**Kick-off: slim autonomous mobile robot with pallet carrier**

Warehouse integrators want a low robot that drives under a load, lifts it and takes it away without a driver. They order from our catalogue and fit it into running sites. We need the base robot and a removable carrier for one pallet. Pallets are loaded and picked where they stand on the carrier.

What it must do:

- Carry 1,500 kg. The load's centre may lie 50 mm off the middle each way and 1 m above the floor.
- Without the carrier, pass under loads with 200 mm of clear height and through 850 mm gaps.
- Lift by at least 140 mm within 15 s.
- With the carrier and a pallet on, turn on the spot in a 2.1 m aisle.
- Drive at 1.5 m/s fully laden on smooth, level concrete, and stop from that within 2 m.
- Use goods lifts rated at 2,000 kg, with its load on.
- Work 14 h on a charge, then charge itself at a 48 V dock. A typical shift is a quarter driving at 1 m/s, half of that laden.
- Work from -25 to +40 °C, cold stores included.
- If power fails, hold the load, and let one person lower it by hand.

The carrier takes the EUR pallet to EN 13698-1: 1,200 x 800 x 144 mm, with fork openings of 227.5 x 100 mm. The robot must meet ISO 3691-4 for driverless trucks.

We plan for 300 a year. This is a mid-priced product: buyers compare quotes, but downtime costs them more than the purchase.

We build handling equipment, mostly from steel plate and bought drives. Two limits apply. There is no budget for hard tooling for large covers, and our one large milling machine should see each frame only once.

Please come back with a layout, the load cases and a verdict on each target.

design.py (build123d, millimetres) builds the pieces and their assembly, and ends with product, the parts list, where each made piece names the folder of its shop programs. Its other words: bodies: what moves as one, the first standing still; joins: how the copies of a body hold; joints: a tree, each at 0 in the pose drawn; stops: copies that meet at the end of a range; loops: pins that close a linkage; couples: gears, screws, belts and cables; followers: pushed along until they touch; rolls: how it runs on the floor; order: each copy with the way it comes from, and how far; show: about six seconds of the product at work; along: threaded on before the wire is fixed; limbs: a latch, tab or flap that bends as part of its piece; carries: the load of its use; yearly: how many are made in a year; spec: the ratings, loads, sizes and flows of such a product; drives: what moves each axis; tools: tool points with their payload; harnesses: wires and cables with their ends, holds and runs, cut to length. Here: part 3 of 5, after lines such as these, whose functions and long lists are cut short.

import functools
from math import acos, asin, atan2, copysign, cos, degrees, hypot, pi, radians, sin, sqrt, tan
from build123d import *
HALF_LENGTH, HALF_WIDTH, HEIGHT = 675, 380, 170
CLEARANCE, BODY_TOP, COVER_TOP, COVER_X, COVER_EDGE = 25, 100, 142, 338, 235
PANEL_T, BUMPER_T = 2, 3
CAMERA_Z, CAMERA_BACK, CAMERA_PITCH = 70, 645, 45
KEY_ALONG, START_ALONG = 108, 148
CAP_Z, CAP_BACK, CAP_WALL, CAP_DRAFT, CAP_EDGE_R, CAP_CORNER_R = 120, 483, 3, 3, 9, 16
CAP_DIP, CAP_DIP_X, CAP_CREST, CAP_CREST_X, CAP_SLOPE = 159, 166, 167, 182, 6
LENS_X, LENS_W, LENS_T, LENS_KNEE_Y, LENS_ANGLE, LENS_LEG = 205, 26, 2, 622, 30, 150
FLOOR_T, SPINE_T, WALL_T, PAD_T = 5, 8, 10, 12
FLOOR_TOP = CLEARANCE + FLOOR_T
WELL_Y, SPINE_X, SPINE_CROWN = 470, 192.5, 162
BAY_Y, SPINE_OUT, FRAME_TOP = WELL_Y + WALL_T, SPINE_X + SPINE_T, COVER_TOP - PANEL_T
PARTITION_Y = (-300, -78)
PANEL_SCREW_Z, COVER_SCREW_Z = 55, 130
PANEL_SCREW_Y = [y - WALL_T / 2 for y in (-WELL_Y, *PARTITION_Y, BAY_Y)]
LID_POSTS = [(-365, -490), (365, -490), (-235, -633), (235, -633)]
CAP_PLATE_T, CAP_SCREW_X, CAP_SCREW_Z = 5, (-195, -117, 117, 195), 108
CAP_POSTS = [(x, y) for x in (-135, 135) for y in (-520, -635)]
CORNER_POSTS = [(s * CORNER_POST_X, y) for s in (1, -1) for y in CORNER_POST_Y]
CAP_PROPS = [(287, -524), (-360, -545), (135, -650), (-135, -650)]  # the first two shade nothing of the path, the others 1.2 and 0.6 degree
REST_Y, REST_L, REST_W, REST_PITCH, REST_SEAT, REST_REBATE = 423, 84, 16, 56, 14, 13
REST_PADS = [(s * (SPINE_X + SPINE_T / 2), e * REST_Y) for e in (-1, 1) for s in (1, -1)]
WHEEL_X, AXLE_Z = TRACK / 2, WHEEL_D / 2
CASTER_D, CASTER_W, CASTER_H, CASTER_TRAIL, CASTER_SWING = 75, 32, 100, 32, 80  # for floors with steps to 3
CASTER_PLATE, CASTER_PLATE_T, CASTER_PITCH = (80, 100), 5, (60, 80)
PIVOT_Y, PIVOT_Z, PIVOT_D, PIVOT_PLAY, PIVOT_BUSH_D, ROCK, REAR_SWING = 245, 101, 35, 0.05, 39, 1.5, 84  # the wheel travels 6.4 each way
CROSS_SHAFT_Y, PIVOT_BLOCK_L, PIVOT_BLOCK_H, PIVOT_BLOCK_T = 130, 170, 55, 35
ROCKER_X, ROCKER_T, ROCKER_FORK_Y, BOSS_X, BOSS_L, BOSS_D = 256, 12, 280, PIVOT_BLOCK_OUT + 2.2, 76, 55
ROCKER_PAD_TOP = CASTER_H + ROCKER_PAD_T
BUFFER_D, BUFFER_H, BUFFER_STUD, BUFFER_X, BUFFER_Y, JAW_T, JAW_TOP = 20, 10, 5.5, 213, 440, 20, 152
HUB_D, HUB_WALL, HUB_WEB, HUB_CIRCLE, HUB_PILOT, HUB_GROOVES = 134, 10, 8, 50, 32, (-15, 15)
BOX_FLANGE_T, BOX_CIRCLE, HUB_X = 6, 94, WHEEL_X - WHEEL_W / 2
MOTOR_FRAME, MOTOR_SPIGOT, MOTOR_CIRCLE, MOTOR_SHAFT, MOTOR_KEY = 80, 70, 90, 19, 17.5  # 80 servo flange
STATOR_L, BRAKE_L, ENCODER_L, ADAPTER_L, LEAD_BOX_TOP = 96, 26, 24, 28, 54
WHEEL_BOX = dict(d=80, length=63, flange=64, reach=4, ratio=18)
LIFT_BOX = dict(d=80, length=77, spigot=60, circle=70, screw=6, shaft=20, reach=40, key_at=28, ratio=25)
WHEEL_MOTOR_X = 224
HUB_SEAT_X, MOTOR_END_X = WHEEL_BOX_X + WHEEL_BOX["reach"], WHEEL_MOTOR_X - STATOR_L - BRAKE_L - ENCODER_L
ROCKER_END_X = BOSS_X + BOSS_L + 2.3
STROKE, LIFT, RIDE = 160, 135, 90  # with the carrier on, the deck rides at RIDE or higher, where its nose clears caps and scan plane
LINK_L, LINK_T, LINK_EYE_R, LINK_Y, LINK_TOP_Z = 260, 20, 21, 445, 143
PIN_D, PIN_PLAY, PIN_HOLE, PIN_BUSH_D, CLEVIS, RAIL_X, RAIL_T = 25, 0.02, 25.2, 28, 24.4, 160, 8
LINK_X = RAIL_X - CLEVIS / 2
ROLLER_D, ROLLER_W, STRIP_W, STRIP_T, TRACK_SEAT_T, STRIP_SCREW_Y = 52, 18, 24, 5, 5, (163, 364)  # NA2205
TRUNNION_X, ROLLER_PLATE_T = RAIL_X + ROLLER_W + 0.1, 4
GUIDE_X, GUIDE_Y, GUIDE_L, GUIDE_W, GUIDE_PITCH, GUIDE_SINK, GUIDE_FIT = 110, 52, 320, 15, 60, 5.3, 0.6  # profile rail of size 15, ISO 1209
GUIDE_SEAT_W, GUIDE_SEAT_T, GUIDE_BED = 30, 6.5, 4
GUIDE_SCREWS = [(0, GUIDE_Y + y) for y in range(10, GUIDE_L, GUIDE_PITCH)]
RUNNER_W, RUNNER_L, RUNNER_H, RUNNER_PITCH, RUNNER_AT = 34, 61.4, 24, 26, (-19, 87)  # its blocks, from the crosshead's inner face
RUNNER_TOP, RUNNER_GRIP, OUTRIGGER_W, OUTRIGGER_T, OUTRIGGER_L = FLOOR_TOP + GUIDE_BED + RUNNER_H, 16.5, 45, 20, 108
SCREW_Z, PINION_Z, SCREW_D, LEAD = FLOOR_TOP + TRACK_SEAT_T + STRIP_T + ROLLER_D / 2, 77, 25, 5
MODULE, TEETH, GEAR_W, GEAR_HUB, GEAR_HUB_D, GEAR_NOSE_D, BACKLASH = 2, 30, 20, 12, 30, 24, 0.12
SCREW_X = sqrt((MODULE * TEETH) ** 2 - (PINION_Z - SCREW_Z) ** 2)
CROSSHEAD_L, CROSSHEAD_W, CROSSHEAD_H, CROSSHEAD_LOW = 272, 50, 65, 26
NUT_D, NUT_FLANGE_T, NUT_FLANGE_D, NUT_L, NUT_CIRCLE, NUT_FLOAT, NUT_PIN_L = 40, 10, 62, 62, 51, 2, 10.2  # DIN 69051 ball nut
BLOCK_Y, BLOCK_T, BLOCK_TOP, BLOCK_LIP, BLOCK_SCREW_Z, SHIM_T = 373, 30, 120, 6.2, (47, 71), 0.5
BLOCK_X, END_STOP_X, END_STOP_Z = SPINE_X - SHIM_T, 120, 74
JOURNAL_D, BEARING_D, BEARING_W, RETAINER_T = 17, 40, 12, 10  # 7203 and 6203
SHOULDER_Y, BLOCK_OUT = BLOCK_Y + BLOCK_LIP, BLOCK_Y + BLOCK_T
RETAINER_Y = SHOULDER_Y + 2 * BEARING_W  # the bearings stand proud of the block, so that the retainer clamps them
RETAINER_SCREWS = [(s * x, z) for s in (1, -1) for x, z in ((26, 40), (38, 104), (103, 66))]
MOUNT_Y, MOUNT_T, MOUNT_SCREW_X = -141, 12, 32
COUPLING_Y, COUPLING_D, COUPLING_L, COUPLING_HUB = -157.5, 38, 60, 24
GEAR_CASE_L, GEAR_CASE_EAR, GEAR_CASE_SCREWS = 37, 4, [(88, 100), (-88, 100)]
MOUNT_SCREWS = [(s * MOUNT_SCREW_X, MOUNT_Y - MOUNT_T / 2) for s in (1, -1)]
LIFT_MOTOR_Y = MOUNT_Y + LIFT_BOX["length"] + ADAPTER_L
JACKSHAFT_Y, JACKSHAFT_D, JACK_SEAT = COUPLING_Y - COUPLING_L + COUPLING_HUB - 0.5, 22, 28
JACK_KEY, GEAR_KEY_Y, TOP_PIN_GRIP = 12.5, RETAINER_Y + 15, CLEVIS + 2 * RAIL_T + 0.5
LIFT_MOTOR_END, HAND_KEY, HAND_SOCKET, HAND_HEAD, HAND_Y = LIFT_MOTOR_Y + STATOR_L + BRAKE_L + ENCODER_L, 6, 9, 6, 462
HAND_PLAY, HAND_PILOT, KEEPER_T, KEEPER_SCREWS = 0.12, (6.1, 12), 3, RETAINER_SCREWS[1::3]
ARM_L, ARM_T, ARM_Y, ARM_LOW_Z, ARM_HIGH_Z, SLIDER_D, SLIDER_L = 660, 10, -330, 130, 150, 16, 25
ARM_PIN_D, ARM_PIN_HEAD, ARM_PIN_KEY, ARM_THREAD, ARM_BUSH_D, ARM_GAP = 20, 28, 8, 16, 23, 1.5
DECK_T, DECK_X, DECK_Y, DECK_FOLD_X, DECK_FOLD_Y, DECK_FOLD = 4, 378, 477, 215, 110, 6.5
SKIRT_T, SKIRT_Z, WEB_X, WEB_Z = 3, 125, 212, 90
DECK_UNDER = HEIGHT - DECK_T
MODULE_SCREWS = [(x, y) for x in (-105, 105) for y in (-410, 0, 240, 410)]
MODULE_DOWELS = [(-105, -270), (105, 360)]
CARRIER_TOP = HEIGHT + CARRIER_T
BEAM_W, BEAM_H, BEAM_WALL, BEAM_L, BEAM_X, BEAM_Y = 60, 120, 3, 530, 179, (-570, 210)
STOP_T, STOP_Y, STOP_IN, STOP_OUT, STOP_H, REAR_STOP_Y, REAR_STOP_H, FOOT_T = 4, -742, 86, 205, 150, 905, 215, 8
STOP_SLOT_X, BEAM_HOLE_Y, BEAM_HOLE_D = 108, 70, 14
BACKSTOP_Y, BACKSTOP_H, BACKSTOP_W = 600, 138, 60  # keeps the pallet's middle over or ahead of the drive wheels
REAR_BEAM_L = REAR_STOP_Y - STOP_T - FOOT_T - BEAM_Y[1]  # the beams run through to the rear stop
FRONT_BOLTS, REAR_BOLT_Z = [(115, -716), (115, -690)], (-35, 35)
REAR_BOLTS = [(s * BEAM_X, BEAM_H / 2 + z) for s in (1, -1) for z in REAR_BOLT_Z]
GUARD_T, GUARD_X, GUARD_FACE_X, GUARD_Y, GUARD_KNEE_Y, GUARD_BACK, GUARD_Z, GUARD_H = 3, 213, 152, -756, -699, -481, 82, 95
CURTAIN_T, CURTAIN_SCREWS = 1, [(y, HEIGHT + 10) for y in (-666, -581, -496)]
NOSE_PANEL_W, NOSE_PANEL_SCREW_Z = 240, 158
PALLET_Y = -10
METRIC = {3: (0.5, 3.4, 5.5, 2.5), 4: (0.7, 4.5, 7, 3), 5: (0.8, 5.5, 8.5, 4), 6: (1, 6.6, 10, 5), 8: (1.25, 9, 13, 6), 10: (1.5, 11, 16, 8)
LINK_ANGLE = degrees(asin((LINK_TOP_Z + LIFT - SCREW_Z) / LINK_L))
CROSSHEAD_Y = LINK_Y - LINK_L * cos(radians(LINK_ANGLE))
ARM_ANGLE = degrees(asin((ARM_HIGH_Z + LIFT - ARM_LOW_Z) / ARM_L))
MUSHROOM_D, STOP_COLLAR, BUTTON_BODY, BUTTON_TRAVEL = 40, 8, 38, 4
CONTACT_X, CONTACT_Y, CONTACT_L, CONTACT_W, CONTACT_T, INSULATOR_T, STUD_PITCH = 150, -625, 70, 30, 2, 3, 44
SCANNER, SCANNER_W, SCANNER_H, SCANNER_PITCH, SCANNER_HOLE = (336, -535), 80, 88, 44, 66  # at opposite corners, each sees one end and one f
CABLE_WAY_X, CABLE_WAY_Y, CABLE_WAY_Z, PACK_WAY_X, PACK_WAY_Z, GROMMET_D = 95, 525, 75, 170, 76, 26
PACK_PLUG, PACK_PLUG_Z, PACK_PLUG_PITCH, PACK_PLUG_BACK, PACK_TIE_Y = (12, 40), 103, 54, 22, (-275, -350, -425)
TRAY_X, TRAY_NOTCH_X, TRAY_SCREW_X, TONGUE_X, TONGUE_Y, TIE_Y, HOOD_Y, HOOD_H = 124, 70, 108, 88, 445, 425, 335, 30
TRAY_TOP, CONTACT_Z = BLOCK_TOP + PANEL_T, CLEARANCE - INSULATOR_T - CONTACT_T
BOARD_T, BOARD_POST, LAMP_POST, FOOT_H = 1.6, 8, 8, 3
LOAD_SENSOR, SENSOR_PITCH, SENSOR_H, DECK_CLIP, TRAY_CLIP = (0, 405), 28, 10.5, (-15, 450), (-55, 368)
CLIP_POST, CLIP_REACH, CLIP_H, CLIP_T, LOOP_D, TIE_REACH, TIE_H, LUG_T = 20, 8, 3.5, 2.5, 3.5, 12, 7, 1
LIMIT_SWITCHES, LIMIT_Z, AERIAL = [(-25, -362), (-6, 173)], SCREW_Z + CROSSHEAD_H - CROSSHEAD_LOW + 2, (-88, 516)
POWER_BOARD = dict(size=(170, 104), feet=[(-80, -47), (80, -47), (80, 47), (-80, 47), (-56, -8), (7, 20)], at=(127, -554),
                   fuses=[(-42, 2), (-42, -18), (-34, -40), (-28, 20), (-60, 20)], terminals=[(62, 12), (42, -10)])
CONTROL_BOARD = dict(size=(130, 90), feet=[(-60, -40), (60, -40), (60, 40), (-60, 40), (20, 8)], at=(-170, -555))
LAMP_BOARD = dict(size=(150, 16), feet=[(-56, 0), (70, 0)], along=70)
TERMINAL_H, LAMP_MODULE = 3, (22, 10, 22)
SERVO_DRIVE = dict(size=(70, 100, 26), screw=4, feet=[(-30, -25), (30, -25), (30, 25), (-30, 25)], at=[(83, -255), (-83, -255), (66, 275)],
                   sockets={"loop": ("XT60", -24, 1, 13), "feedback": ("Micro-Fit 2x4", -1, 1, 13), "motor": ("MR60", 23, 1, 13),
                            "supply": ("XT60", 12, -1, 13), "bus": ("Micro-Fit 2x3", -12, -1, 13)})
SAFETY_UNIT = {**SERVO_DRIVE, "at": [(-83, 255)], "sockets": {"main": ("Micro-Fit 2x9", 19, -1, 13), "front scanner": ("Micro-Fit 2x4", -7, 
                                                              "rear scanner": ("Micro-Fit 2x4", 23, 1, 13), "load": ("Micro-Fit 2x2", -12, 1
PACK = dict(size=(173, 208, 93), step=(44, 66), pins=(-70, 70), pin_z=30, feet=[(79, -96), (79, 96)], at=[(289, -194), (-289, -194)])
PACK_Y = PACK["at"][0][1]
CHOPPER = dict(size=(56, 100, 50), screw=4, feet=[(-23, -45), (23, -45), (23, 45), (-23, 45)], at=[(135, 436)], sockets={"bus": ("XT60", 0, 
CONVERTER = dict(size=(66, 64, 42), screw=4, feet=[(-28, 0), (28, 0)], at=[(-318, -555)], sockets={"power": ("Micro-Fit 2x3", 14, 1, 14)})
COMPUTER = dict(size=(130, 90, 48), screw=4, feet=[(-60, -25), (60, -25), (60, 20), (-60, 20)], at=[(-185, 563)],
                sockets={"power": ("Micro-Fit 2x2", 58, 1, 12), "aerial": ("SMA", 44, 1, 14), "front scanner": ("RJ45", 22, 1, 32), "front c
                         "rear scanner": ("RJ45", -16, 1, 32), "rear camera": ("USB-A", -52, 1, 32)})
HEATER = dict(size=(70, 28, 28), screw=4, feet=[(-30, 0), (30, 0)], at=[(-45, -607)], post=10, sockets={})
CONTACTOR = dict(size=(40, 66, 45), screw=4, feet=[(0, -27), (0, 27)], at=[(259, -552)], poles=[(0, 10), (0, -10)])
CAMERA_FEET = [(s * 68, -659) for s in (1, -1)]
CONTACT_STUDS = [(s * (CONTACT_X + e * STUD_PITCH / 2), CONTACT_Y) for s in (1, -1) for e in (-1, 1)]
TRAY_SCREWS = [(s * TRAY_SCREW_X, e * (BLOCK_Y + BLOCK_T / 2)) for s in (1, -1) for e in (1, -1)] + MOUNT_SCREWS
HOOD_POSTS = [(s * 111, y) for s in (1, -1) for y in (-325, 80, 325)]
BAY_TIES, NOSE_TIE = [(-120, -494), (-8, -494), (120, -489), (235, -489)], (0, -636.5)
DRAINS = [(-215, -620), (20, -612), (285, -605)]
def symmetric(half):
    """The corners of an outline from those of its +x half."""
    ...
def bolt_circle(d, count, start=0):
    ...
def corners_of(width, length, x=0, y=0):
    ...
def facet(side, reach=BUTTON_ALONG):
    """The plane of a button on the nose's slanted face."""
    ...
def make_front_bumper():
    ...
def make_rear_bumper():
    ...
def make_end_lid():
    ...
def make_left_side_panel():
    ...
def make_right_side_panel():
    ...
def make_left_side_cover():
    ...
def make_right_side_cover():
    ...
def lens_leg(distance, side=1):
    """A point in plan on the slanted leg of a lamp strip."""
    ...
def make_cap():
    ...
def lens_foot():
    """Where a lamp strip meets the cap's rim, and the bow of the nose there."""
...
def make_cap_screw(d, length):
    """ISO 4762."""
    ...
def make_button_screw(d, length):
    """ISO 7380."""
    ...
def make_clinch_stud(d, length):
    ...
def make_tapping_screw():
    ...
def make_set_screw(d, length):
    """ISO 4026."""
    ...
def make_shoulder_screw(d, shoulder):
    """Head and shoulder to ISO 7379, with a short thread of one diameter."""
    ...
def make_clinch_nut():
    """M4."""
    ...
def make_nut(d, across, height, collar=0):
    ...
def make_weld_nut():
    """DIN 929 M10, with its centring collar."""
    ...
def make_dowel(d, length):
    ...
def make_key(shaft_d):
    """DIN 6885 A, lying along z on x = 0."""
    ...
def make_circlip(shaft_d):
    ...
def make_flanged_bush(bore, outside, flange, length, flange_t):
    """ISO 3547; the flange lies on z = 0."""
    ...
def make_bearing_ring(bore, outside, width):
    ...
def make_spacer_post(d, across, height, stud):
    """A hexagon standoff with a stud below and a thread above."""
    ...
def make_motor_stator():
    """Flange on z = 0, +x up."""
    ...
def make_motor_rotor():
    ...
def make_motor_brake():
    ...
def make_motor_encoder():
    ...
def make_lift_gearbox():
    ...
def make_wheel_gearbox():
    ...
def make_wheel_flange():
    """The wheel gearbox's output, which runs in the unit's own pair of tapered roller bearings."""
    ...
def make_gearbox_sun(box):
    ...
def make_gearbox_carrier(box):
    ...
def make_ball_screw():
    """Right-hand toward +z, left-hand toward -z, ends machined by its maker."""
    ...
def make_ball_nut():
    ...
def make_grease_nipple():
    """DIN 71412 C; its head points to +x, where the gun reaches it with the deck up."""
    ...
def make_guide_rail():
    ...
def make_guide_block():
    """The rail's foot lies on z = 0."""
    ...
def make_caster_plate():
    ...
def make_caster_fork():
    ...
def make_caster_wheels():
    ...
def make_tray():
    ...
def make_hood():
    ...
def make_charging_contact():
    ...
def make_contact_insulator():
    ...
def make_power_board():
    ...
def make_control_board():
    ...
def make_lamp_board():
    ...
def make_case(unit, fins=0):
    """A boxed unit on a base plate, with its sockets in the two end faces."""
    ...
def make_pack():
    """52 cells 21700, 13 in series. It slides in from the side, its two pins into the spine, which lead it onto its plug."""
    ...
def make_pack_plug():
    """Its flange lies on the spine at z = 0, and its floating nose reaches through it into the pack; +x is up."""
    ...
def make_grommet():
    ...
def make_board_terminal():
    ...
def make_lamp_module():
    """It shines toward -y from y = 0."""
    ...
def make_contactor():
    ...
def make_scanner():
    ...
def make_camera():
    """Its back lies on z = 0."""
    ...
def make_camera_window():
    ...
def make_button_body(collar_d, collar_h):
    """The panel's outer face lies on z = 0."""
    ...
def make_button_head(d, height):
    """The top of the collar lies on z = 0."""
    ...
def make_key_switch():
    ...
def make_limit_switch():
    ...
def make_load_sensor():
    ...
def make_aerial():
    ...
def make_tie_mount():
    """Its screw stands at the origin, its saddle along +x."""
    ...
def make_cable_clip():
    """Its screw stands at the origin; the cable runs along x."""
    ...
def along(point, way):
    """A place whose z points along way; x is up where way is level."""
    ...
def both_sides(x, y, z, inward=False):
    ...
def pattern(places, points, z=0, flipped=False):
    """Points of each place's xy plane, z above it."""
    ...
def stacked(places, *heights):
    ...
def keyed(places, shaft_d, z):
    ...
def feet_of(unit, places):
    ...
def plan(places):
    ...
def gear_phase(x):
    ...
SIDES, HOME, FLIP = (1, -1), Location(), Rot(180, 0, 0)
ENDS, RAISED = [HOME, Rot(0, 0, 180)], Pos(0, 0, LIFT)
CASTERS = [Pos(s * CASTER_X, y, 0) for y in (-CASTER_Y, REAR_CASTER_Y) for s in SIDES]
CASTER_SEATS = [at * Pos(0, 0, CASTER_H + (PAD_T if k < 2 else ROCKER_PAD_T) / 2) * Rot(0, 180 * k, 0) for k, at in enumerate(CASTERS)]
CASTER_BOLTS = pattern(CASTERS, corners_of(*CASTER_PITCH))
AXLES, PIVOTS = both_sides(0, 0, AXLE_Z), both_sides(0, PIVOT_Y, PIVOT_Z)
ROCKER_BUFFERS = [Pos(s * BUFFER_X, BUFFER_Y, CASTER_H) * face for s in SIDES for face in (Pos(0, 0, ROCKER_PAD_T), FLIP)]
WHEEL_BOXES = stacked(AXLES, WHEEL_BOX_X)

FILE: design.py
SCREWS = [along((s * SCREW_X, 0, SCREW_Z), (0, -1, 0)) * Rot(0, 0, gear_phase(s * SCREW_X)) for s in SIDES]
PINION = along((0, 0, PINION_Z), (0, -1, 0))
LIFT_BOXES, JACKSHAFT, COUPLING = stacked([PINION], -MOUNT_Y), PINION * Pos(0, 0, -JACKSHAFT_Y), PINION * Pos(0, 0, -COUPLING_Y)
MOTORS = stacked(AXLES, WHEEL_MOTOR_X) + stacked([PINION], -LIFT_MOTOR_Y)
MOUNT = Location(Plane((0, MOUNT_Y, PINION_Z), (-1, 0, 0), (0, 1, 0)))
BLOCKS, RETAINER = [end * Location(Plane.XZ.offset(BLOCK_OUT)) for end in ENDS], Location(Plane.XZ.offset(RETAINER_Y))
THRUST_BEARINGS = stacked(SCREWS, SHOULDER_Y, SHOULDER_Y + BEARING_W)
HAND_DRIVE, KEEPER = along((0, 0, PINION_Z), (0, 1, 0)), ENDS[1] * RETAINER
BALL_BEARINGS = stacked(SCREWS, -SHOULDER_Y - BEARING_W) + stacked([PINION, HAND_DRIVE], SHOULDER_Y, SHOULDER_Y + BEARING_W)
CROSSHEADS = [end * Location(Plane((0, CROSSHEAD_W / 2 - CROSSHEAD_Y, SCREW_Z), (-1, 0, 0), (0, 1, 0))) for end in ENDS]
BALL_NUTS, OUTRIGGERS = ([head * Pos(e * s * x, y, 0) for head, e in zip(CROSSHEADS, (-1, 1)) for s in SIDES] for x, y in ((SCREW_X, 0), (GUIDE_X, RUNNER_TOP - SCREW_Z)))
NIPPLES = [Pos((nut * Pos(0, NUT_FLANGE_D / 2, NUT_FLANGE_T / 2)).position) * turn for nut, turn in zip(BALL_NUTS, 2 * ENDS)]
GUIDES = [Pos(s * GUIDE_X, 0, FLOOR_TOP) * end for end in ENDS[::-1] for s in SIDES]
RUNNERS = [Pos((at * Pos(0, -RUNNER_H, z)).position) for at in OUTRIGGERS for z in RUNNER_AT]
FEET = [place for e in (-1, 1) for place in both_sides(0, e * CROSSHEAD_Y, SCREW_Z)]
HEADS = [place for e in (-1, 1) for place in both_sides(0, e * LINK_Y, LINK_TOP_Z + LIFT)]
LINKS = [Location(Plane((s * LINK_X, e * CROSSHEAD_Y, SCREW_Z), (0, e * cos(radians(LINK_ANGLE)), sin(radians(LINK_ANGLE))), (s, 0, 0))) for e in (-1, 1) for s in SIDES]
RAIL_IN, RAIL_OUT = RAIL_X - CLEVIS - RAIL_T, RAIL_X + RAIL_T
INNER_X, OUTER_X = RAIL_OUT + ARM_GAP + ARM_T / 2, SPINE_X - ARM_GAP - ARM_T / 2
INNER_ARMS, OUTER_ARMS = ([Location(Plane((s * x, ARM_Y, z), (0, cos(radians(ARM_ANGLE)), rise * sin(radians(ARM_ANGLE))), (s, 0, 0))) for s in SIDES]
                          for x, z, rise in ((INNER_X, ARM_HIGH_Z + LIFT, -1), (OUTER_X, ARM_LOW_Z, 1)))
SCISSOR_BUSHES = both_sides(RAIL_OUT, ARM_Y, ARM_HIGH_Z + LIFT) + pattern(INNER_ARMS, [(ARM_L / 2, 0)], ARM_T / 2) + both_sides(SPINE_X, ARM_Y, ARM_LOW_Z, True)
SCISSOR_PINS = stacked(INNER_ARMS, -ARM_T / 2) + pattern(OUTER_ARMS, [(ARM_L / 2, 0)], -ARM_T / 2) + pattern(OUTER_ARMS, [(0, 0)], ARM_T / 2, True)
SLIDERS = pattern(INNER_ARMS, [(ARM_L, 0)], ARM_T / 2) + pattern(OUTER_ARMS, [(ARM_L, 0)], -ARM_T / 2, True)
STRIPS = [end * Pos(s * (RAIL_X + 10), 0, FLOOR_TOP) for end in ENDS for s in SIDES]
BEAMS = [RAISED * Pos(s * BEAM_X, y, CARRIER_TOP + BEAM_H / 2) for y in BEAM_Y for s in SIDES]
STOP_BOLTS = pattern([RAISED], symmetric(FRONT_BOLTS))
NOSE_PANEL_SCREWS = [along((s * STOP_SLOT_X, GUARD_Y, NOSE_PANEL_SCREW_Z + LIFT), (0, -1, 0)) for s in SIDES]
STATUS_WINDOW = Pos(0, CAP_WALL / cos(radians(CAP_DRAFT)) - HALF_LENGTH, CAP_Z) * Rot(90 - CAP_DRAFT, 0, 0) * Pos(0, CAP_PLATE_T + 0.5, -LENS_T)
SERVO_DRIVES = [Pos(x, y, TRAY_TOP) * ENDS[y > 0] for x, y in SERVO_DRIVE["at"]]
SAFETY_UNITS, PACKS = pattern([HOME], SAFETY_UNIT["at"], TRAY_TOP), [Pos(*at, FLOOR_TOP) * turn for at, turn in zip(PACK["at"], ENDS)]
PACK_PLUGS, CHOPPERS = both_sides(SPINE_X, PACK_Y, PACK_PLUG_Z), [at * Rot(0, 0, 90) for at in pattern([HOME], CHOPPER["at"], FLOOR_TOP)]
CONVERTERS, CONTACTORS = pattern([HOME], CONVERTER["at"], FLOOR_TOP), pattern([HOME], CONTACTOR["at"], FLOOR_TOP)
COMPUTERS = [at * Rot(0, 0, -90) for at in pattern([HOME], COMPUTER["at"], FLOOR_TOP)]
HEATERS, SCANNERS = pattern(ENDS, HEATER["at"], FLOOR_TOP + HEATER["post"]), pattern(ENDS, [SCANNER], FLOOR_TOP)
CAMERAS = [end * Pos(0, -CAMERA_BACK, CAMERA_Z) * Rot(90, 0, 0) for end in ENDS]
STOP_BUTTONS = [end * Location(facet(-1)) for end in ENDS]
START_BUTTON, KEY_SWITCH = (ENDS[1] * Location(facet(1, reach)) for reach in (START_ALONG, KEY_ALONG))
POWER_BOARDS, CONTROL_BOARDS = pattern([HOME], [POWER_BOARD["at"]], FLOOR_TOP + BOARD_POST), pattern(ENDS, [CONTROL_BOARD["at"]], FLOOR_TOP + BOARD_POST)
LAMP_BOARDS = [end * Pos(*lens_leg(LAMP_BOARD["along"], s), CAP_Z + LAMP_POST) * Rot(0, 0, 90 + s * (LENS_ANGLE - 90)) for end in ENDS for s in SIDES]

CAP_LAMPS = [*[Pos(s * LENS_X, lens_foot()[0].Y) * Rot(0, 0, s * degrees(lens_foot()[1])) for s in SIDES], Pos(0, 1 - HALF_LENGTH)]
LAMP_MODULES = pattern([end * at for end in ENDS for at in CAP_LAMPS], [(0, 7)], CAP_Z + CAP_PLATE_T)
BOARD_TERMINALS = pattern(POWER_BOARDS, POWER_BOARD["terminals"], BOARD_T)
BOARD_FEET, LAMP_FEET = feet_of(POWER_BOARD, POWER_BOARDS) + feet_of(CONTROL_BOARD, CONTROL_BOARDS), feet_of(LAMP_BOARD, LAMP_BOARDS)
FLOOR_TIES = [at * Pos(-TIE_REACH, 0, FLOOR_TOP) for at in pattern(ENDS, BAY_TIES) + [end * Pos(*NOSE_TIE) for end in ENDS]]
SPINE_TIES = [[Location(Plane((s * SPINE_X, y + TIE_REACH, PACK_PLUG_Z), (0, -1, 0), (-s, 0, 0))) for y in PACK_TIE_Y] for s in SIDES]
SPINE_FEET = [ties + pattern([plug], [(0, s * PACK_PLUG_PITCH / 2) for s in SIDES], 0, True) for ties, plug in zip(SPINE_TIES, PACK_PLUGS)]
TIE_MOUNTS = FLOOR_TIES + SPINE_TIES[0] + SPINE_TIES[1]
BAY_FEET = feet_of(CONVERTER, CONVERTERS) + feet_of(CONTACTOR, CONTACTORS) + feet_of(COMPUTER, COMPUTERS) + feet_of(HEATER, HEATERS) + FLOOR_TIES
PACK_FEET, CHOPPER_FEET = feet_of(PACK, PACKS), feet_of(CHOPPER, CHOPPERS)
SCANNER_FEET = pattern(SCANNERS, corners_of(SCANNER_PITCH, SCANNER_PITCH), -FLOOR_T, True)
CONTACTS, STUDS = pattern([HOME], symmetric([(CONTACT_X, CONTACT_Y)]), CONTACT_Z), pattern([HOME], CONTACT_STUDS)
TERMINALS = stacked(STUDS[::2], FLOOR_TOP + 1.5 + 4.7) + pattern(CONTACTORS, CONTACTOR["poles"], CONTACTOR["size"][2] + 2) + stacked(BOARD_TERMINALS, TERMINAL_H)
CLIPS = [at * Pos(0, -CLIP_REACH) for at in (Pos(*TRAY_CLIP, TRAY_TOP + CLIP_POST), Pos(*DECK_CLIP, DECK_UNDER + LIFT) * FLIP)]
TRAY_NUTS = [*plan(feet_of(SERVO_DRIVE, SERVO_DRIVES + SAFETY_UNITS)), *HOOD_POSTS, *plan(CLIPS[:1])]
SENSOR = RAISED * Pos(*LOAD_SENSOR, DECK_UNDER)
SENSOR_FEET = pattern([SENSOR], symmetric([(SENSOR_PITCH / 2, 0)]), -SENSOR_H, True)
STRIP_SCREWS = pattern(STRIPS, [(0, y) for y in STRIP_SCREW_Y], TRACK_SEAT_T + STRIP_T)
RAIL_SCREWS = pattern(GUIDES, GUIDE_SCREWS, GUIDE_BED + GUIDE_W - GUIDE_SINK)
FLOOR_HOLES = {  # 3, 4 and 5 are tapped
    3: plan(BOARD_FEET),
    4: plan(BAY_FEET + CHOPPER_FEET + RAIL_SCREWS + pattern(ENDS, CAMERA_FEET)),
    5: plan(STRIP_SCREWS + pattern(ENDS, LID_POSTS + CAP_PROPS) + PACK_FEET) + [AERIAL],
    5.5: plan(SCANNER_FEET),
    6.6: MOUNT_SCREWS + plan(pattern(ENDS, DRAINS)),
    8.2: CONTACT_STUDS,
}


def copies(piece, places):
    return [place * piece for place in places]


if __name__ == "__main__":
    assembly = Compound(children=[
        HOME * make_floor(),  # Floor-1
        *copies(make_spine(), [Pos(SPINE_X, 0, 0), Pos(-SPINE_OUT, 0, 0)]),  # Spine
        *copies(make_spine_doubler(), pattern(ENDS, [(SPINE_OUT, 0)])),  # Spine doubler
        Pos(0, PANEL_SCREW_Y[0], 0) * make_bulkhead(),  # Bulkhead-1
        Pos(0, PANEL_SCREW_Y[-1], 0) * make_rear_bulkhead(),  # Rear bulkhead-1
        *copies(make_partition(), [Pos(0, y - WALL_T / 2, 0) * end for y in PARTITION_Y for end in ENDS]),  # Partition
        *copies(make_front_pad(), CASTER_SEATS[:2]),  # Front caster seat
        ENDS[0] * make_front_bumper(),  # Front shell-1
        ENDS[1] * make_rear_bumper(),  # Rear shell-1
        *copies(make_rocker_stop(), [Pos(SPINE_OUT, 0, 0), Pos(-SPINE_OUT - JAW_T, 0, 0)]),  # Rocker stop
        *copies(make_motor_pan(), stacked(ENDS, CLEARANCE)),  # Motor pan
        *copies(make_buffer(), ROCKER_BUFFERS),  # Rocker buffer
        *copies(make_rest_pad(), [Pos(x, y, FRAME_TOP) * ENDS[x < 0] for x, y in REST_PADS]),  # Rest pad
        *copies(make_cap_screw(4, 20), pattern(pattern([HOME], REST_PADS), [(0, s * REST_PITCH / 2) for s in SIDES], FRAME_TOP + REST_SEAT)),  # Rest pad screw
        *copies(make_track_seat(), STRIPS),  # Track seat
        *copies(make_rail_seat(), GUIDES),  # Rail seat
        *copies(make_guide_rail(), stacked(GUIDES, GUIDE_BED)),  # Guide rail
        *copies(make_cap_screw(4, 16), RAIL_SCREWS),  # Guide rail screw
        *copies(make_guide_block(), RUNNERS),  # Guide block
        *copies(make_cap_screw(4, 20), pattern(RUNNERS, corners_of(RUNNER_PITCH, RUNNER_PITCH), RUNNER_H + RUNNER_GRIP)),  # Guide block screw
        *copies(make_wear_strip(), stacked(STRIPS, TRACK_SEAT_T)),  # Wear strip
        *copies(make_button_screw(5, 16), STRIP_SCREWS),  # Wear strip screw

        along((0, CROSS_SHAFT_Y, PIVOT_Z), (1, 0, 0)) * make_rocker_shaft(),  # Rocker shaft-1
        *copies(make_stub_axle(), stacked(PIVOTS, SPINE_X)),  # Stub axle
        *copies(make_pivot_block(), both_sides(SPINE_OUT, (CROSS_SHAFT_Y + PIVOT_Y) / 2, PIVOT_Z)),  # Pivot block
        *copies(make_set_screw(8, 10), [Pos(s * (SPINE_OUT + PIVOT_BLOCK_T / 2), y, PIVOT_Z + (PIVOT_D - PIVOT_PLAY) / 2 + 10) for y in (PIVOT_Y, CROSS_SHAFT_Y) for s in SIDES]),  # Pivot set screw
        *copies(make_rocker_washer(), stacked(PIVOTS, ROCKER_END_X)),  # Rocker end plate
        *copies(make_cap_screw(10, 25), stacked(PIVOTS, ROCKER_END_X + 5)),  # Rocker end screw
        *copies(make_rocker_arm(), [Pos(s * (ROCKER_X + ROCKER_T / 2), 0, 0) for s in SIDES]),  # Rocker arm
        *copies(make_rocker_boss(), stacked(PIVOTS, BOSS_X)),  # Rocker boss
        *copies(make_rocker_pad(), CASTER_SEATS[2:]),  # Rear caster seat
        *copies(make_flanged_bush(PIVOT_D, PIVOT_BUSH_D, 47, 26, 2), [at * end for at in PIVOTS for end in (Pos(0, 0, BOSS_X) * FLIP, Pos(0, 0, BOSS_X + BOSS_L))]),  # Rocker bush
        *copies(make_wheel_gearbox(), WHEEL_BOXES),  # Wheel gearbox
        *copies(make_gearbox_sun(WHEEL_BOX), WHEEL_BOXES),  # Wheel gearbox input
        *copies(make_wheel_flange(), WHEEL_BOXES),  # Wheel gearbox output
        *copies(make_cap_screw(6, 16), pattern(AXLES, bolt_circle(BOX_CIRCLE, 4), ROCKER_X - BOX_FLANGE_T, True)),  # Wheel gearbox screw
        *copies(make_motor_stator(), MOTORS),  # Motor stator
        *copies(make_motor_rotor(), MOTORS),  # Motor rotor
        *copies(make_motor_brake(), MOTORS),  # Motor brake
        *copies(make_motor_encoder(), MOTORS),  # Motor encoder
        *copies(make_key(MOTOR_SHAFT), keyed(MOTORS, MOTOR_SHAFT, MOTOR_KEY)),  # Motor key
        *copies(make_cap_screw(6, 20), pattern(MOTORS, bolt_circle(MOTOR_CIRCLE, 4, 45), -8, True)),  # Motor screw
        *copies(make_wheel_hub(), stacked(AXLES, WHEEL_X)),  # Wheel hub
        *copies(make_tyre(), stacked(AXLES, WHEEL_X)),  # Tyre
        *copies(make_cap_screw(6, 16), pattern(AXLES, bolt_circle(HUB_CIRCLE, 8), HUB_SEAT_X + HUB_WEB)),  # Wheel screw
        *copies(make_caster_plate(), CASTERS),  # Caster plate
        *copies(make_caster_fork(), CASTERS),  # Caster fork
        *copies(make_caster_wheels(), [at * along((0, -CASTER_TRAIL, CASTER_D / 2), (1, 0, 0)) for at in CASTERS]),  # Caster wheels
        *copies(make_cap_screw(8, 25), stacked(CASTER_BOLTS[:8], CASTER_H + PAD_T)),  # Caster screw
        *copies(make_cap_screw(8, 35), stacked(CASTER_BOLTS[8:], ROCKER_PAD_TOP)),  # Rear caster screw
        *copies(make_nut(8, 13, 6.8), pattern(CASTER_BOLTS, [(0, 0)], CASTER_H - CASTER_PLATE_T, True)),  # Caster nut

        *copies(make_ball_screw(), SCREWS),  # Ball screw
        *copies(make_ball_nut(), BALL_NUTS),  # Ball nut
        *copies(make_grease_nipple(), NIPPLES),  # Grease nipple
        *copies(make_shoulder_screw(4, NUT_PIN_L), pattern(BALL_NUTS, nut_screws(), NUT_PIN_L)),  # Nut flange screw
        *copies(make_crosshead(), CROSSHEADS),  # Crosshead
        *copies(make_outrigger(), OUTRIGGERS),  # Outrigger
        *copies(make_bearing_block(), BLOCKS),  # Bearing block
        *copies(make_buffer(), pattern(BLOCKS, symmetric([(END_STOP_X, END_STOP_Z)]), -BLOCK_T, True)),  # Lift buffer
        *copies(make_block_shim(), pattern(ENDS, [(BLOCK_X, e * (BLOCK_Y + BLOCK_T / 2)) for e in SIDES])),  # Block shim
        *copies(make_cap_screw(10, 25), [along((s * SPINE_OUT, e * (BLOCK_Y + BLOCK_T / 2), z), (s, 0, 0)) for s in SIDES for e in SIDES for z in BLOCK_SCREW_Z]),  # Block screw
        *copies(make_bearing_ring(JOURNAL_D, 27, BEARING_W), THRUST_BEARINGS),  # Thrust bearing inner
        *copies(make_bearing_ring(27.1, BEARING_D, BEARING_W), THRUST_BEARINGS),  # Thrust bearing outer
        *copies(make_bearing_ring(JOURNAL_D, 24.4, BEARING_W), BALL_BEARINGS),  # Ball bearing inner
        *copies(make_bearing_ring(24.5, BEARING_D, BEARING_W), BALL_BEARINGS),  # Ball bearing outer
        *copies(make_circlip(JOURNAL_D), stacked(SCREWS, -SHOULDER_Y - BEARING_W - 1.05) + stacked([HAND_DRIVE], RETAINER_Y + 0.05)),  # Journal circlip
        HAND_DRIVE * Pos(0, 0, LIFT_MOTOR_END - HAND_SOCKET + 1) * make_hand_rod(),  # Hand drive rod-1
        HAND_DRIVE * Pos(0, 0, SHOULDER_Y) * make_hand_spindle(),  # Hand drive spindle-1
        KEEPER * make_spindle_keeper(),  # Spindle keeper-1
        *copies(make_button_screw(6, 16), pattern([KEEPER], KEEPER_SCREWS, KEEPER_T)),  # Keeper screw
        RETAINER * make_bearing_retainer(),  # Bearing retainer-1
        *copies(make_cap_screw(6, 25), pattern([RETAINER], RETAINER_SCREWS, RETAINER_T)),  # Retainer screw
        *copies(make_lift_gear(), stacked([*SCREWS, PINION], RETAINER_Y + GEAR_HUB)),  # Lift gear
        *copies(make_key(JOURNAL_D), keyed([*SCREWS, PINION], JOURNAL_D, GEAR_KEY_Y)),  # Gear key
        *copies(make_nut(16, 24, 8), stacked([*SCREWS, PINION], RETAINER_Y + GEAR_HUB + GEAR_W)),  # Gear lock nut
        RETAINER * Pos(0, 0, RETAINER_T) * make_gear_guard(),  # Gear guard-1
        *copies(make_button_screw(4, 10), pattern([RETAINER], GEAR_CASE_SCREWS, RETAINER_T + GEAR_CASE_EAR)),  # Gear guard screw
        JACKSHAFT * make_jackshaft(),  # Jackshaft-1
        COUPLING * make_coupling(),  # Coupling-1
        *copies(make_key(LIFT_BOX["shaft"]), keyed(LIFT_BOXES, LIFT_BOX["shaft"], LIFT_BOX["key_at"]) + keyed([JACKSHAFT], LIFT_BOX["shaft"], JACK_KEY)),  # Coupling key
        *copies(make_set_screw(5, 8), [COUPLING * along((-17.99, 0, z), (-1, 0, 0)) for z in (COUPLING_L - COUPLING_HUB / 2, COUPLING_HUB / 2)]),  # Coupling set screw
        MOUNT * make_motor_mount(),  # Gearbox mount-1
        *copies(make_button_screw(6, 16), pattern([HOME], MOUNT_SCREWS, CLEARANCE, True)),  # Mount screw
        *copies(make_lift_gearbox(), LIFT_BOXES),  # Lift gearbox
        *copies(make_gearbox_sun(LIFT_BOX), LIFT_BOXES),  # Lift gearbox input
        *copies(make_gearbox_carrier(LIFT_BOX), LIFT_BOXES),  # Lift gearbox output
        *copies(make_cap_screw(6, 20), pattern(LIFT_BOXES, bolt_circle(LIFT_BOX["circle"], 4, 45), MOUNT_T)),  # Lift gearbox screw
        *copies(make_push_link(), LINKS),  # Push link
        *copies(make_flanged_bush(PIN_D, PIN_BUSH_D, 35, 11.5, 1.5), [at * face * Pos(x, 0, LINK_T / 2) for at in LINKS for face in (HOME, FLIP) for x in (0, LINK_L)]),  # Link bush
        *copies(make_bearing_ring(PIN_D, 32, ROLLER_W), stacked(FEET, RAIL_X)),  # Track roller inner
        *copies(make_ring(32.1, ROLLER_D, ROLLER_W - 0.4), stacked(FEET, RAIL_X + 0.2)),  # Track roller
        *copies(make_roller_plate(), stacked(FEET, TRUNNION_X)),  # Roller end plate
        *copies(make_button_screw(6, 16), stacked(FEET, TRUNNION_X + ROLLER_PLATE_T)),  # Roller end screw
        *copies(make_top_pin(), pattern(HEADS, [(0, 0)], RAIL_OUT, True)),  # Top pin
        *copies(make_circlip(PIN_D), pattern(HEADS, [(0, 0)], RAIL_OUT - TOP_PIN_GRIP - 0.05, True)),  # Pin circlip
        *copies(make_inner_arm(), [INNER_ARMS[0], INNER_ARMS[1] * FLIP]),  # Inner scissor arm
        *copies(make_outer_arm(), [OUTER_ARMS[0], OUTER_ARMS[1] * FLIP]),  # Outer scissor arm
        *copies(make_flanged_bush(ARM_PIN_D, ARM_BUSH_D, 30, ARM_T + ARM_GAP, ARM_GAP), SCISSOR_BUSHES),  # Scissor bush
        *copies(make_scissor_pin(), SCISSOR_PINS),  # Scissor pin
        *copies(make_shoulder_screw(8, SLIDER_L), stacked(SLIDERS, SLIDER_L)),  # Scissor slider screw
        *copies(make_flanged_bush(10, SLIDER_D, 22, SLIDER_L - 0.2, 3), stacked(SLIDERS, SLIDER_L - 3.1)),  # Scissor slider

        RAISED * make_deck_plate(),  # Deck plate-1
        *copies(make_deck_skirt(), pattern(ENDS, [(DECK_X - SKIRT_T, 0)], LIFT)),  # Deck skirt
        *copies(make_deck_web(), pattern([RAISED], [(WEB_X, 0), (-WEB_X - DECK_T, 0)])),  # Deck web
        *copies(make_deck_rail(), pattern([RAISED], [(RAIL_X, 0), (-RAIL_OUT, 0)])),  # Deck rib
        *copies(make_inner_rail(), pattern([RAISED], [(RAIL_IN, 0), (CLEVIS - RAIL_X, 0)])),  # Inner deck rib
        *copies(make_weld_nut(), pattern([RAISED], MODULE_SCREWS, DECK_UNDER, True)),  # Weld nut
        *copies(make_dowel(10, 16), pattern([RAISED], MODULE_DOWELS, HEIGHT - 8)),  # Module dowel
        *copies(make_bearing_ring(10.5, 20, 2), pattern([RAISED], MODULE_SCREWS, CARRIER_TOP)),  # Module washer
        *copies(make_cap_screw(10, 20), pattern([RAISED], MODULE_SCREWS, CARRIER_TOP + 2)),  # Module screw
        RAISED * make_carrier_plate(),  # Carrier plate-1
        RAISED * make_carrier_tail(),  # Carrier tail-1
        *copies(make_front_beam(), BEAMS[:2]),  # Front beam
        *copies(make_rear_beam(), BEAMS[2:]),  # Rear beam
        *copies(make_beam_plug(), [at * along((0, 0, 0), (0, -1, 0)) for at in BEAMS]),  # Beam end cap
        *copies(make_beam_plug(), [at * along((0, BEAM_L, 0), (0, 1, 0)) for at in BEAMS[:2]]),  # Beam end cap
        *copies(make_beam_end_plate(), pattern(BEAMS[2:], [(0, REAR_BEAM_L)])),  # Beam end plate
        RAISED * make_left_stop(),  # Left pallet stop-1
        RAISED * make_right_stop(),  # Right pallet stop-1
        *copies(make_front_foot(), pattern([RAISED], symmetric([(FRONT_BOLTS[0][0], 0)]), CARRIER_TOP)),  # Front stop base
        RAISED * make_rear_stop(),  # Rear pallet stop-1
        RAISED * Pos(0, BACKSTOP_Y, CARRIER_TOP) * make_backstop(),  # Backstop-1
        *copies(make_cap_screw(10, 20), [along((x, REAR_STOP_Y, CARRIER_TOP + LIFT + z), (0, 1, 0)) for x, z in REAR_BOLTS]),  # Rear stop screw
        *copies(make_cap_screw(10, 30), stacked(STOP_BOLTS, CARRIER_TOP + FOOT_T)),  # Pallet stop screw
        *copies(make_nut(10, 16, 8.4, 3), pattern(STOP_BOLTS, [(0, 0)], HEIGHT, True)),  # Pallet stop nut
        RAISED * make_nose_guard(),  # Nose guard-1
        *copies(make_nose_curtain(), pattern([RAISED], symmetric([(GUARD_X + CURTAIN_T / 2, 0)]))),  # Nose curtain
        *copies(make_curtain_strip(), pattern([RAISED], symmetric([(GUARD_X + CURTAIN_T + PANEL_T / 2, 0)]))),  # Curtain strip
        *copies(make_button_screw(4, 6), [along((s * (GUARD_X + CURTAIN_T + PANEL_T), y, z + LIFT), (s, 0, 0)) for s in SIDES for y, z in CURTAIN_SCREWS]),  # Curtain screw
        RAISED * Pos(0, GUARD_Y, 0) * make_nose_panel(),  # Nose panel-1
        *copies(make_clinch_nut(), pattern(NOSE_PANEL_SCREWS, [(0, 0)], -GUARD_T, True)),  # Guard clinch nut
        *copies(make_button_screw(4, 8), stacked(NOSE_PANEL_SCREWS, GUARD_T)),  # Nose panel screw
        Pos(0, PALLET_Y, LIFT + CARRIER_TOP + BEAM_H - 100) * make_pallet(),  # Pallet-1

        HOME * make_left_side_panel(),  # Left side panel-1
        HOME * make_right_side_panel(),  # Right side panel-1
        HOME * make_left_side_cover(),  # Left side cover-1
        HOME * make_right_side_cover(),  # Right side cover-1
        *copies(make_button_screw(4, 10), [along((s * HALF_WIDTH, y, PANEL_SCREW_Z), (s, 0, 0)) for s in SIDES for y in PANEL_SCREW_Y]),  # Panel screw
        *copies(make_button_screw(4, 10), [along((s * COVER_X, y, COVER_SCREW_Z), (s, 0, 0)) for s in SIDES for y in PANEL_SCREW_Y]),  # Panel screw
        *copies(make_spacer_post(5, 10, BODY_TOP - PANEL_T - FLOOR_TOP, FLOOR_T), pattern(ENDS, LID_POSTS + CAP_PROPS, FLOOR_TOP)),  # Lid standoff

        *copies(make_end_lid(), ENDS),  # Bay cover
        *copies(make_button_screw(5, 12), pattern(ENDS, LID_POSTS, BODY_TOP)),  # Bay cover screw
        *copies(make_set_screw(5, 30), pattern(ENDS, CAP_PROPS, CAP_Z)),  # Cap support screw
        *copies(make_nut(5, 8, 2.5), pattern(ENDS, CAP_PROPS, BODY_TOP)),  # Cap support nut
        *copies(make_cap(), ENDS),  # Cap
        *copies(make_cap_post(), pattern(ENDS, CAP_POSTS, CAP_DIP - CAP_WALL, True)),  # Cap post
        *copies(make_corner_post(), [end * Pos(x, y, CAP_Z + CAP_PLATE_T) * ENDS[x < 0] for end in ENDS for x, y in CORNER_POSTS]),  # Corner post
        *copies(make_cap_plate(), ENDS),  # Cap plate
        *copies(make_tapping_screw(), pattern(ENDS, CAP_POSTS + CORNER_POSTS, CAP_Z, True)),  # Cap post screw
        *copies(make_cap_screw(5, 12), [end * along((x, -BAY_Y - CAP_PLATE_T, CAP_SCREW_Z), (0, -1, 0)) for end in ENDS for x in CAP_SCREW_X]),  # Cap plate screw
        ENDS[0] * make_left_lens(),  # Left head lens-1
        ENDS[0] * make_right_lens(),  # Right head lens-1
        ENDS[1] * make_left_lens(),  # Right tail lens-1
        ENDS[1] * make_right_lens(),  # Left tail lens-1
        *copies(make_status_window(), [end * STATUS_WINDOW for end in ENDS]),  # Status window
        *copies(make_camera_bracket(), ENDS),  # Camera bracket
        *copies(make_button_screw(4, 6), pattern(ENDS, CAMERA_FEET, FLOOR_TOP + PANEL_T)),  # Camera bracket screw

        HOME * make_tray(),  # Drive tray-1
        *copies(make_clinch_nut(), pattern([HOME], TRAY_NUTS, BLOCK_TOP, True)),  # Tray clinch nut
        *copies(make_button_screw(5, 12), pattern([HOME], TRAY_SCREWS, TRAY_TOP)),  # Tray screw
        *copies(make_case(SERVO_DRIVE, fins=7), SERVO_DRIVES),  # Servo drive
        *copies(make_case(SAFETY_UNIT), SAFETY_UNITS),  # Safety controller
        *copies(make_button_screw(4, 8), stacked(feet_of(SERVO_DRIVE, SERVO_DRIVES + SAFETY_UNITS), FOOT_H)),  # Drive screw
        *copies(make_spacer_post(4, 7, HOOD_H, 6), pattern([HOME], HOOD_POSTS, TRAY_TOP)),  # Hood standoff
        HOME * make_hood(),  # Hood-1
        *copies(make_button_screw(4, 8), pattern([HOME], HOOD_POSTS, TRAY_TOP + HOOD_H + PANEL_T)),  # Hood screw
        *copies(make_limit_switch(), pattern([HOME], LIMIT_SWITCHES, LIMIT_Z)),  # Proximity sensor
        *copies(make_nut(12, 18, 6), pattern([HOME], LIMIT_SWITCHES, TRAY_TOP) + pattern([HOME], LIMIT_SWITCHES, BLOCK_TOP, True)),  # Proximity sensor nut
        PACKS[0] * make_pack(),  # Left battery pack-1
        PACKS[1] * make_pack(),  # Right battery pack-1
        *copies(make_button_screw(5, 8), stacked(PACK_FEET, FOOT_H)),  # Pack screw
        *copies(make_pack_plug(), PACK_PLUGS),  # Pack plug
        *copies(make_grommet(), [along((s * PACK_WAY_X, -BAY_Y, PACK_WAY_Z), (0, 1, 0)) for s in SIDES]),  # Grommet
        *copies(make_case(CHOPPER, fins=5), CHOPPERS),  # Brake chopper
        *copies(make_button_screw(4, 8), stacked(SPINE_FEET[0] + SPINE_FEET[1] + CHOPPER_FEET, FOOT_H)),  # Well screw
        *copies(make_case(CONVERTER, fins=6), CONVERTERS),  # Converter
        *copies(make_contactor(), CONTACTORS),  # Contactor
        *copies(make_case(COMPUTER, fins=17), COMPUTERS),  # Computer
        *copies(make_spacer_post(4, 7, HEATER["post"], FLOOR_T), stacked(feet_of(HEATER, HEATERS), -HEATER["post"])),  # Heater standoff
        *copies(make_case(HEATER, fins=7), HEATERS),  # Heater
        *copies(make_tie_mount(), TIE_MOUNTS),  # Tie mount
        *copies(make_button_screw(4, 8), stacked(BAY_FEET, FOOT_H)),  # Bay screw
        Pos(*AERIAL, FLOOR_TOP) * make_aerial(),  # Aerial-1
        *copies(make_spacer_post(3, 5.5, BOARD_POST, FLOOR_T), stacked(BOARD_FEET, -BOARD_POST)),  # Board standoff
        *copies(make_power_board(), POWER_BOARDS),  # Power board
        *copies(make_board_terminal(), BOARD_TERMINALS),  # Board terminal
        *copies(make_control_board(), CONTROL_BOARDS),  # Control board
        *copies(make_button_screw(3, 6), stacked(BOARD_FEET, BOARD_T)),  # Board screw
        *copies(make_bearing_ring(3, 4.2, LAMP_POST), stacked(LAMP_FEET, -LAMP_POST)),  # Clinch standoff
        *copies(make_lamp_board(), LAMP_BOARDS),  # Lamp board
        *copies(make_button_screw(3, 6), stacked(LAMP_FEET, BOARD_T)),  # Lamp board screw
        *copies(make_lamp_module(), LAMP_MODULES),  # Lamp module
        *copies(make_scanner(), SCANNERS),  # Safety scanner
        *copies(make_button_screw(5, 12), SCANNER_FEET),  # Scanner screw
        *copies(make_camera(), CAMERAS),  # Depth camera
        *copies(make_camera_window(), CAMERAS),  # Camera window
        *copies(make_button_screw(3, 6), pattern(CAMERAS, symmetric([(CAMERA_PITCH / 2, 0)]), -PANEL_T, True)),  # Camera screw
        *copies(make_button_body(MUSHROOM_D, STOP_COLLAR), STOP_BUTTONS),  # Emergency stop
        *copies(make_button_head(MUSHROOM_D, 12), stacked(STOP_BUTTONS, STOP_COLLAR)),  # Emergency stop button
        START_BUTTON * make_button_body(28, 2),  # Start switch-1
        START_BUTTON * Pos(0, 0, 2) * make_button_head(20, 3),  # Start button-1
        KEY_SWITCH * make_key_switch(),  # Key switch-1
        *copies(make_nut(22, 25, 4), pattern([*STOP_BUTTONS, START_BUTTON, KEY_SWITCH], [(0, 0)], -BUMPER_T, True)),  # Switch nut
        *copies(make_charging_contact(), CONTACTS),  # Charging contact
        *copies(make_contact_insulator(), stacked(CONTACTS, CONTACT_T)),  # Contact insulator
        *copies(make_clinch_stud(5, 25), stacked(STUDS, CONTACT_Z)),  # Contact stud
        *copies(make_flanged_bush(5.1, 8, 14, 6, 1.5), stacked(STUDS, FLOOR_TOP)),  # Insulating bush
        *copies(make_nut(5, 8, 4.7), stacked(STUDS, FLOOR_TOP + 1.5)),  # Stud nut
        *copies(make_nut(5, 8, 4.7), stacked(TERMINALS, LUG_T)),  # Terminal nut
        SENSOR * make_load_sensor(),  # Load sensor-1
        *copies(make_button_screw(3, 14), SENSOR_FEET),  # Load sensor screw
        CLIPS[0] * Pos(0, 0, -CLIP_POST) * make_spacer_post(4, 7, CLIP_POST, 6),  # Clip standoff-1
        *copies(make_cable_clip(), CLIPS),  # Cable clip
        *copies(make_button_screw(4, 6), stacked(CLIPS, CLIP_T)),  # Clip screw
    ])


# The product

def one(name, *numbers):
    return [f"{name}-{k}" for k in numbers]


def each(name, count, lot=1):
    """The copies of one lot of count."""
    return one(name, *range((lot - 1) * count + 1, lot * count + 1))


def made(folder, material, finish):
    return {"folder": folder, "material": material, "finish": finish}


def bought(name, finish, material, grams, threads=()):
    return {"bought": name, "finish": finish, "material": material, "grams": grams, "threads": list(threads)}


def thread(d, start, end, male=False, pitch=None):
    return {"male": male, "d": d, "pitch": pitch or METRIC[d][0], "from": list(start), "to": list(end)}


def standoff(d, height, stud, grams):
    threads = [thread(d, (0, 0, 0), (0, 0, -stud), True), thread(d, (0, 0, height), (0, 0, max(1, height - 12)))]
    return bought(f"hexagon standoff M{d} x {height}, male and female", "zinc steel", "steel", grams, threads)


def motor_threads(box):
    back = -box["length"] - ADAPTER_L
    return [thread(6, (*p, back), (*p, back + 15)) for p in bolt_circle(MOTOR_CIRCLE, 4, 45)]


def put(names, way=None, travel=40):
    step = {"put": [names] if isinstance(names, str) else names}
    return {**step, "from": list(way), "travel": travel} if way else step


def group(name, *steps):
    return {"group": name, "steps": list(steps)}


def joint(name, kind, on, at, axis, moves=None, **more):
    return {"name": name, "type": kind, "on": on, "moves": moves or name, "at": list(at), "axis": list(axis), **more}


def motor(k):
    return [f"Motor {part}-{k}" for part in ("stator", "rotor", "brake", "encoder")]


def gearbox(name, k):
    return [f"{name} gearbox{part}-{k}" for part in ("", " input", " output")]


def bearing(name, k):
    return [f"{name} bearing inner-{k}", f"{name} bearing outer-{k}"]


LEFT, RIGHT, FRONT, REAR, ABOVE, BELOW = (1, 0, 0), (-1, 0, 0), (0, -1, 0), (0, 1, 0), (0, 0, 1), (0, 0, -1)
HANDS = [(1, "left", 1), (2, "right", -1)]
CORNERS = [(1, "front", "left", 1), (2, "front", "right", -1), (3, "rear", "left", 1), (4, "rear", "right", -1)]
S235, S355, CRMO, C45, ALU = "mild steel S235", "structural steel S355", "alloy steel 42CrMo4", "steel C45", "aluminium 6061-T6"
BLACK, RED, BLUE, YELLOW = "#2b2b2d paint", "#c4161c paint", "#2a6cc2 plastic", "#d2b81e plastic"
SERVO = "brushless servo motor 48 V 1000 W 3.2 N m 3000 rpm (4000 at most), 80 flange, with brake 4 N m, multi-turn safety encoder and a hexagon socket in its rear shaft end"
WHEEL_GEARBOX = "planetary wheel gearbox size 80, two stages, 18:1, 110 N m, output flange on tapered roller bearings for 7 kN"
LIFT_GEARBOX = "planetary gearbox size 80, two stages, 25:1, 110 N m"
BALL_SCREW = "ball screw 25 x 5, right and left hand, with two flanged nuts of six circuits, C 23 kN, C0 50 kN, and wipers"
GUIDE = "profile rail guide size 15, 320 long, with two sealed and preloaded low blocks, C 14.7 kN, C0 23.5 kN"
CASTER = "twin-wheel swivel castor 75 x 32, cast polyurethane, 700 kg"
THRUST_BALLS, TRACK_ROLLER = "angular contact ball bearing 7203 B-2RS 17 x 40 x 12", "track roller needle bearing NA2205-2RS 25 x 52 x 18"
BATTERY = "lithium-ion battery pack 48 V 23 Ah with protection (BMS), thermistors, heater, fuse, isolator with 48 V coil and blind-mate socket"
CAMERA = "stereo depth camera 90 x 25 x 25, USB 3"
STOP_BUTTON, START_SWITCH = "emergency stop switch 22 mm, 40 mm mushroom, latching, 2 NC", "push switch 22 mm, spring return, 2 NO"
SCREW_SIZES = {  # all that go into metal are set with medium thread lock, as are the gear nuts
    "ISO4762 M4x16": ["Guide rail screw"],
    "ISO4762 M4x20": ["Guide block screw", "Rest pad screw"],
    "ISO4762 M5x12": ["Cap plate screw"],
    "ISO4762 M6x16": ["Wheel gearbox screw", "Wheel screw"],
    "ISO4762 M6x20": ["Motor screw", "Lift gearbox screw"],
    "ISO4762 M6x25": ["Retainer screw"],
    "ISO4762 M8x25": ["Caster screw"],
    "ISO4762 M8x35": ["Rear caster screw"],
    "ISO4762 M10x20": ["Module screw", "Rear stop screw"],
    "ISO4762 M10x25": ["Rocker end screw", "Block screw"],
    "ISO4762 M10x30": ["Pallet stop screw"],
    "ISO7380 M3x6": ["Board screw", "Lamp board screw", "Camera screw"],
    "ISO7380 M3x14": ["Load sensor screw"],
    "ISO7380 M4x6": ["Camera bracket screw", "Clip screw", "Curtain screw"],
    "ISO7380 M4x8": ["Nose panel screw", "Drive screw", "Hood screw", "Bay screw", "Well screw"],
    "ISO7380 M4x10": ["Panel screw", "Gear guard screw"],
    "ISO7380 M5x8": ["Pack screw"],
    "ISO7380 M5x12": ["Bay cover screw", "Tray screw", "Scanner screw"],
    "ISO7380 M5x16": ["Wear strip screw"],
    "ISO7380 M6x16": ["Mount screw", "Roller end screw", "Keeper screw"],
    "ISO4026 M5x8": ["Coupling set screw"],
    "ISO4026 M8x10": ["Pivot set screw"],
    "ISO4026 M5x30": ["Cap support screw"],
    "ISO4035 M5": ["Cap support nut"],
    "ISO4032 M8": ["Caster nut"],
    "ISO4035 M16x1.5": ["Gear lock nut"],
    "ISO7040 M10": ["Pallet stop nut"],
    "ISO2338 10x16": ["Module dowel"],
    "TAPPING 3.5x13": ["Cap post screw"],
}

PIECES = {
    "Floor": made("floor", S355, BLACK),
    "Spine": made("spine", S355, BLACK),
    "Spine doubler": made("spine_doubler", S355, BLACK),
    "Bulkhead": made("bulkhead", S355, BLACK),
    "Rear bulkhead": made("rear_bulkhead", S355, BLACK),
    "Partition": made("partition", S355, BLACK),
    "Front caster seat": made("front_pad", S355, BLACK),
    "Front shell": made("front_bumper", S235, BLACK),
    "Rear shell": made("rear_bumper", S235, BLACK),
    "Rocker stop": made("rocker_stop", S355, BLACK),
    "Motor pan": made("motor_pan", S235, BLACK),
    "Rest pad": made("rest_pad", "PA6", "black plastic"),
    "Track seat": made("track_seat", S355, BLACK),
    "Rail seat": made("rail_seat", S355, BLACK),
    "Wear strip": made("wear_strip", "wear steel 450 HB", "blackened steel"),
    "Rocker shaft": made("rocker_shaft", CRMO, "nickel"),
    "Stub axle": made("stub_axle", CRMO, "nickel"),
    "Pivot block": made("pivot_block", C45, "blackened steel"),
    "Rocker end plate": made("rocker_washer", S355, "zinc steel"),
    "Rocker arm": made("rocker_arm", S355, "zinc steel"),
    "Rocker boss": made("rocker_boss", S355, "zinc steel"),
    "Rear caster seat": made("rocker_pad", S355, "zinc steel"),
    "Wheel hub": made("wheel_hub", S355, "blackened steel"),
    "Tyre": made("tyre", "TPU", YELLOW),
    "Crosshead": made("crosshead", CRMO, "blackened steel"),
    "Outrigger": made("outrigger", S355, "blackened steel"),
    "Hand drive rod": made("hand_rod", C45, "blackened steel"),
    "Hand drive spindle": made("hand_spindle", CRMO, "blackened steel"),
    "Spindle keeper": made("spindle_keeper", S235, "zinc steel"),
    "Bearing block": made("bearing_block", ALU, "black anodised aluminium"),
    "Block shim": made("block_shim", "stainless steel 304", "steel"),
    "Gear guard": made("gear_guard", "PA12", "black plastic"),
    "Bearing retainer": made("bearing_retainer", S355, "zinc steel"),
    "Lift gear": made("lift_gear", "case-hardening steel 16MnCr5", "blackened steel"),
    "Jackshaft": made("jackshaft", CRMO, "blackened steel"),
    "Gearbox mount": made("motor_mount", ALU, "black anodised aluminium"),
    "Push link": made("push_link", S355, BLACK),
    "Roller end plate": made("roller_plate", S355, "zinc steel"),
    "Top pin": made("top_pin", CRMO, "nickel"),
    "Inner scissor arm": made("inner_arm", CRMO, BLACK),
    "Outer scissor arm": made("outer_arm", CRMO, BLACK),
    "Scissor pin": made("scissor_pin", CRMO, "nickel"),
    "Deck plate": made("deck_plate", S235, BLACK),
    "Deck skirt": made("deck_skirt", S235, BLACK),
    "Deck web": made("deck_web", S355, BLACK),
    "Deck rib": made("deck_rail", S355, BLACK),
    "Inner deck rib": made("inner_rail", S355, BLACK),
    "Carrier plate": made("carrier_plate", S355, BLACK),
    "Carrier tail": made("carrier_tail", S235, BLACK),
    "Front beam": made("front_beam", S235, BLACK),
    "Rear beam": made("rear_beam", S235, BLACK),
    "Left pallet stop": made("left_stop", S235, RED),
    "Right pallet stop": made("right_stop", S235, RED),
    "Front stop base": made("front_foot", S355, RED),
    "Rear pallet stop": made("rear_stop", S235, RED),
    "Backstop": made("backstop", S355, BLACK),
    "Beam end plate": made("beam_end_plate", S355, BLACK),
    "Nose guard": made("nose_guard", S235, BLACK),
    "Nose curtain": made("nose_curtain", "rubber EPDM", "#2b2b2d rubber"),
    "Curtain strip": made("curtain_strip", S235, BLACK),
    "Nose panel": made("nose_panel", S235, RED),
    "Left side panel": made("left_side_panel", S235, BLACK),
    "Right side panel": made("right_side_panel", S235, BLACK),
    "Left side cover": made("left_side_cover", S235, BLACK),
    "Right side cover": made("right_side_cover", S235, BLACK),
    "Bay cover": made("end_lid", S235, BLACK),
    "Cap": made("cap", "PC-ABS", BLUE),
    "Cap post": made("cap_post", "ABS", "black plastic"),
    "Corner post": made("corner_post", "ABS", "black plastic"),
    "Cap plate": made("cap_plate", S235, BLACK),
    "Left head lens": made("left_lens", "acrylic", "white plastic"),
    "Right head lens": made("right_lens", "acrylic", "white plastic"),
    "Right tail lens": made("left_lens", "acrylic", "#f0143c plastic"),
    "Left tail lens": made("right_lens", "acrylic", "#f0143c plastic"),
    "Status window": made("status_window", "acrylic", "#14202c plastic"),
    "Camera bracket": made("camera_bracket", S235, BLACK),
    "Drive tray": made("tray", S235, BLACK),
    "Hood": made("hood", "aluminium 5052-H32", "anodised aluminium"),
    "Charging contact": made("charging_contact", "copper", "copper"),
    "Contact insulator": made("contact_insulator", "acetal (POM)", "black plastic"),
    "Power board": made("power_board", "FR4", "green"),
    "Control board": made("control_board", "FR4", "green"),
    "Lamp board": made("lamp_board", "FR4", "white"),

    "Motor stator": bought(SERVO, "black paint", "aluminium", 1900),
    "Motor rotor": bought(SERVO, "steel", "steel", 750),
    "Motor brake": bought(SERVO, "blackened steel", "steel", 650),
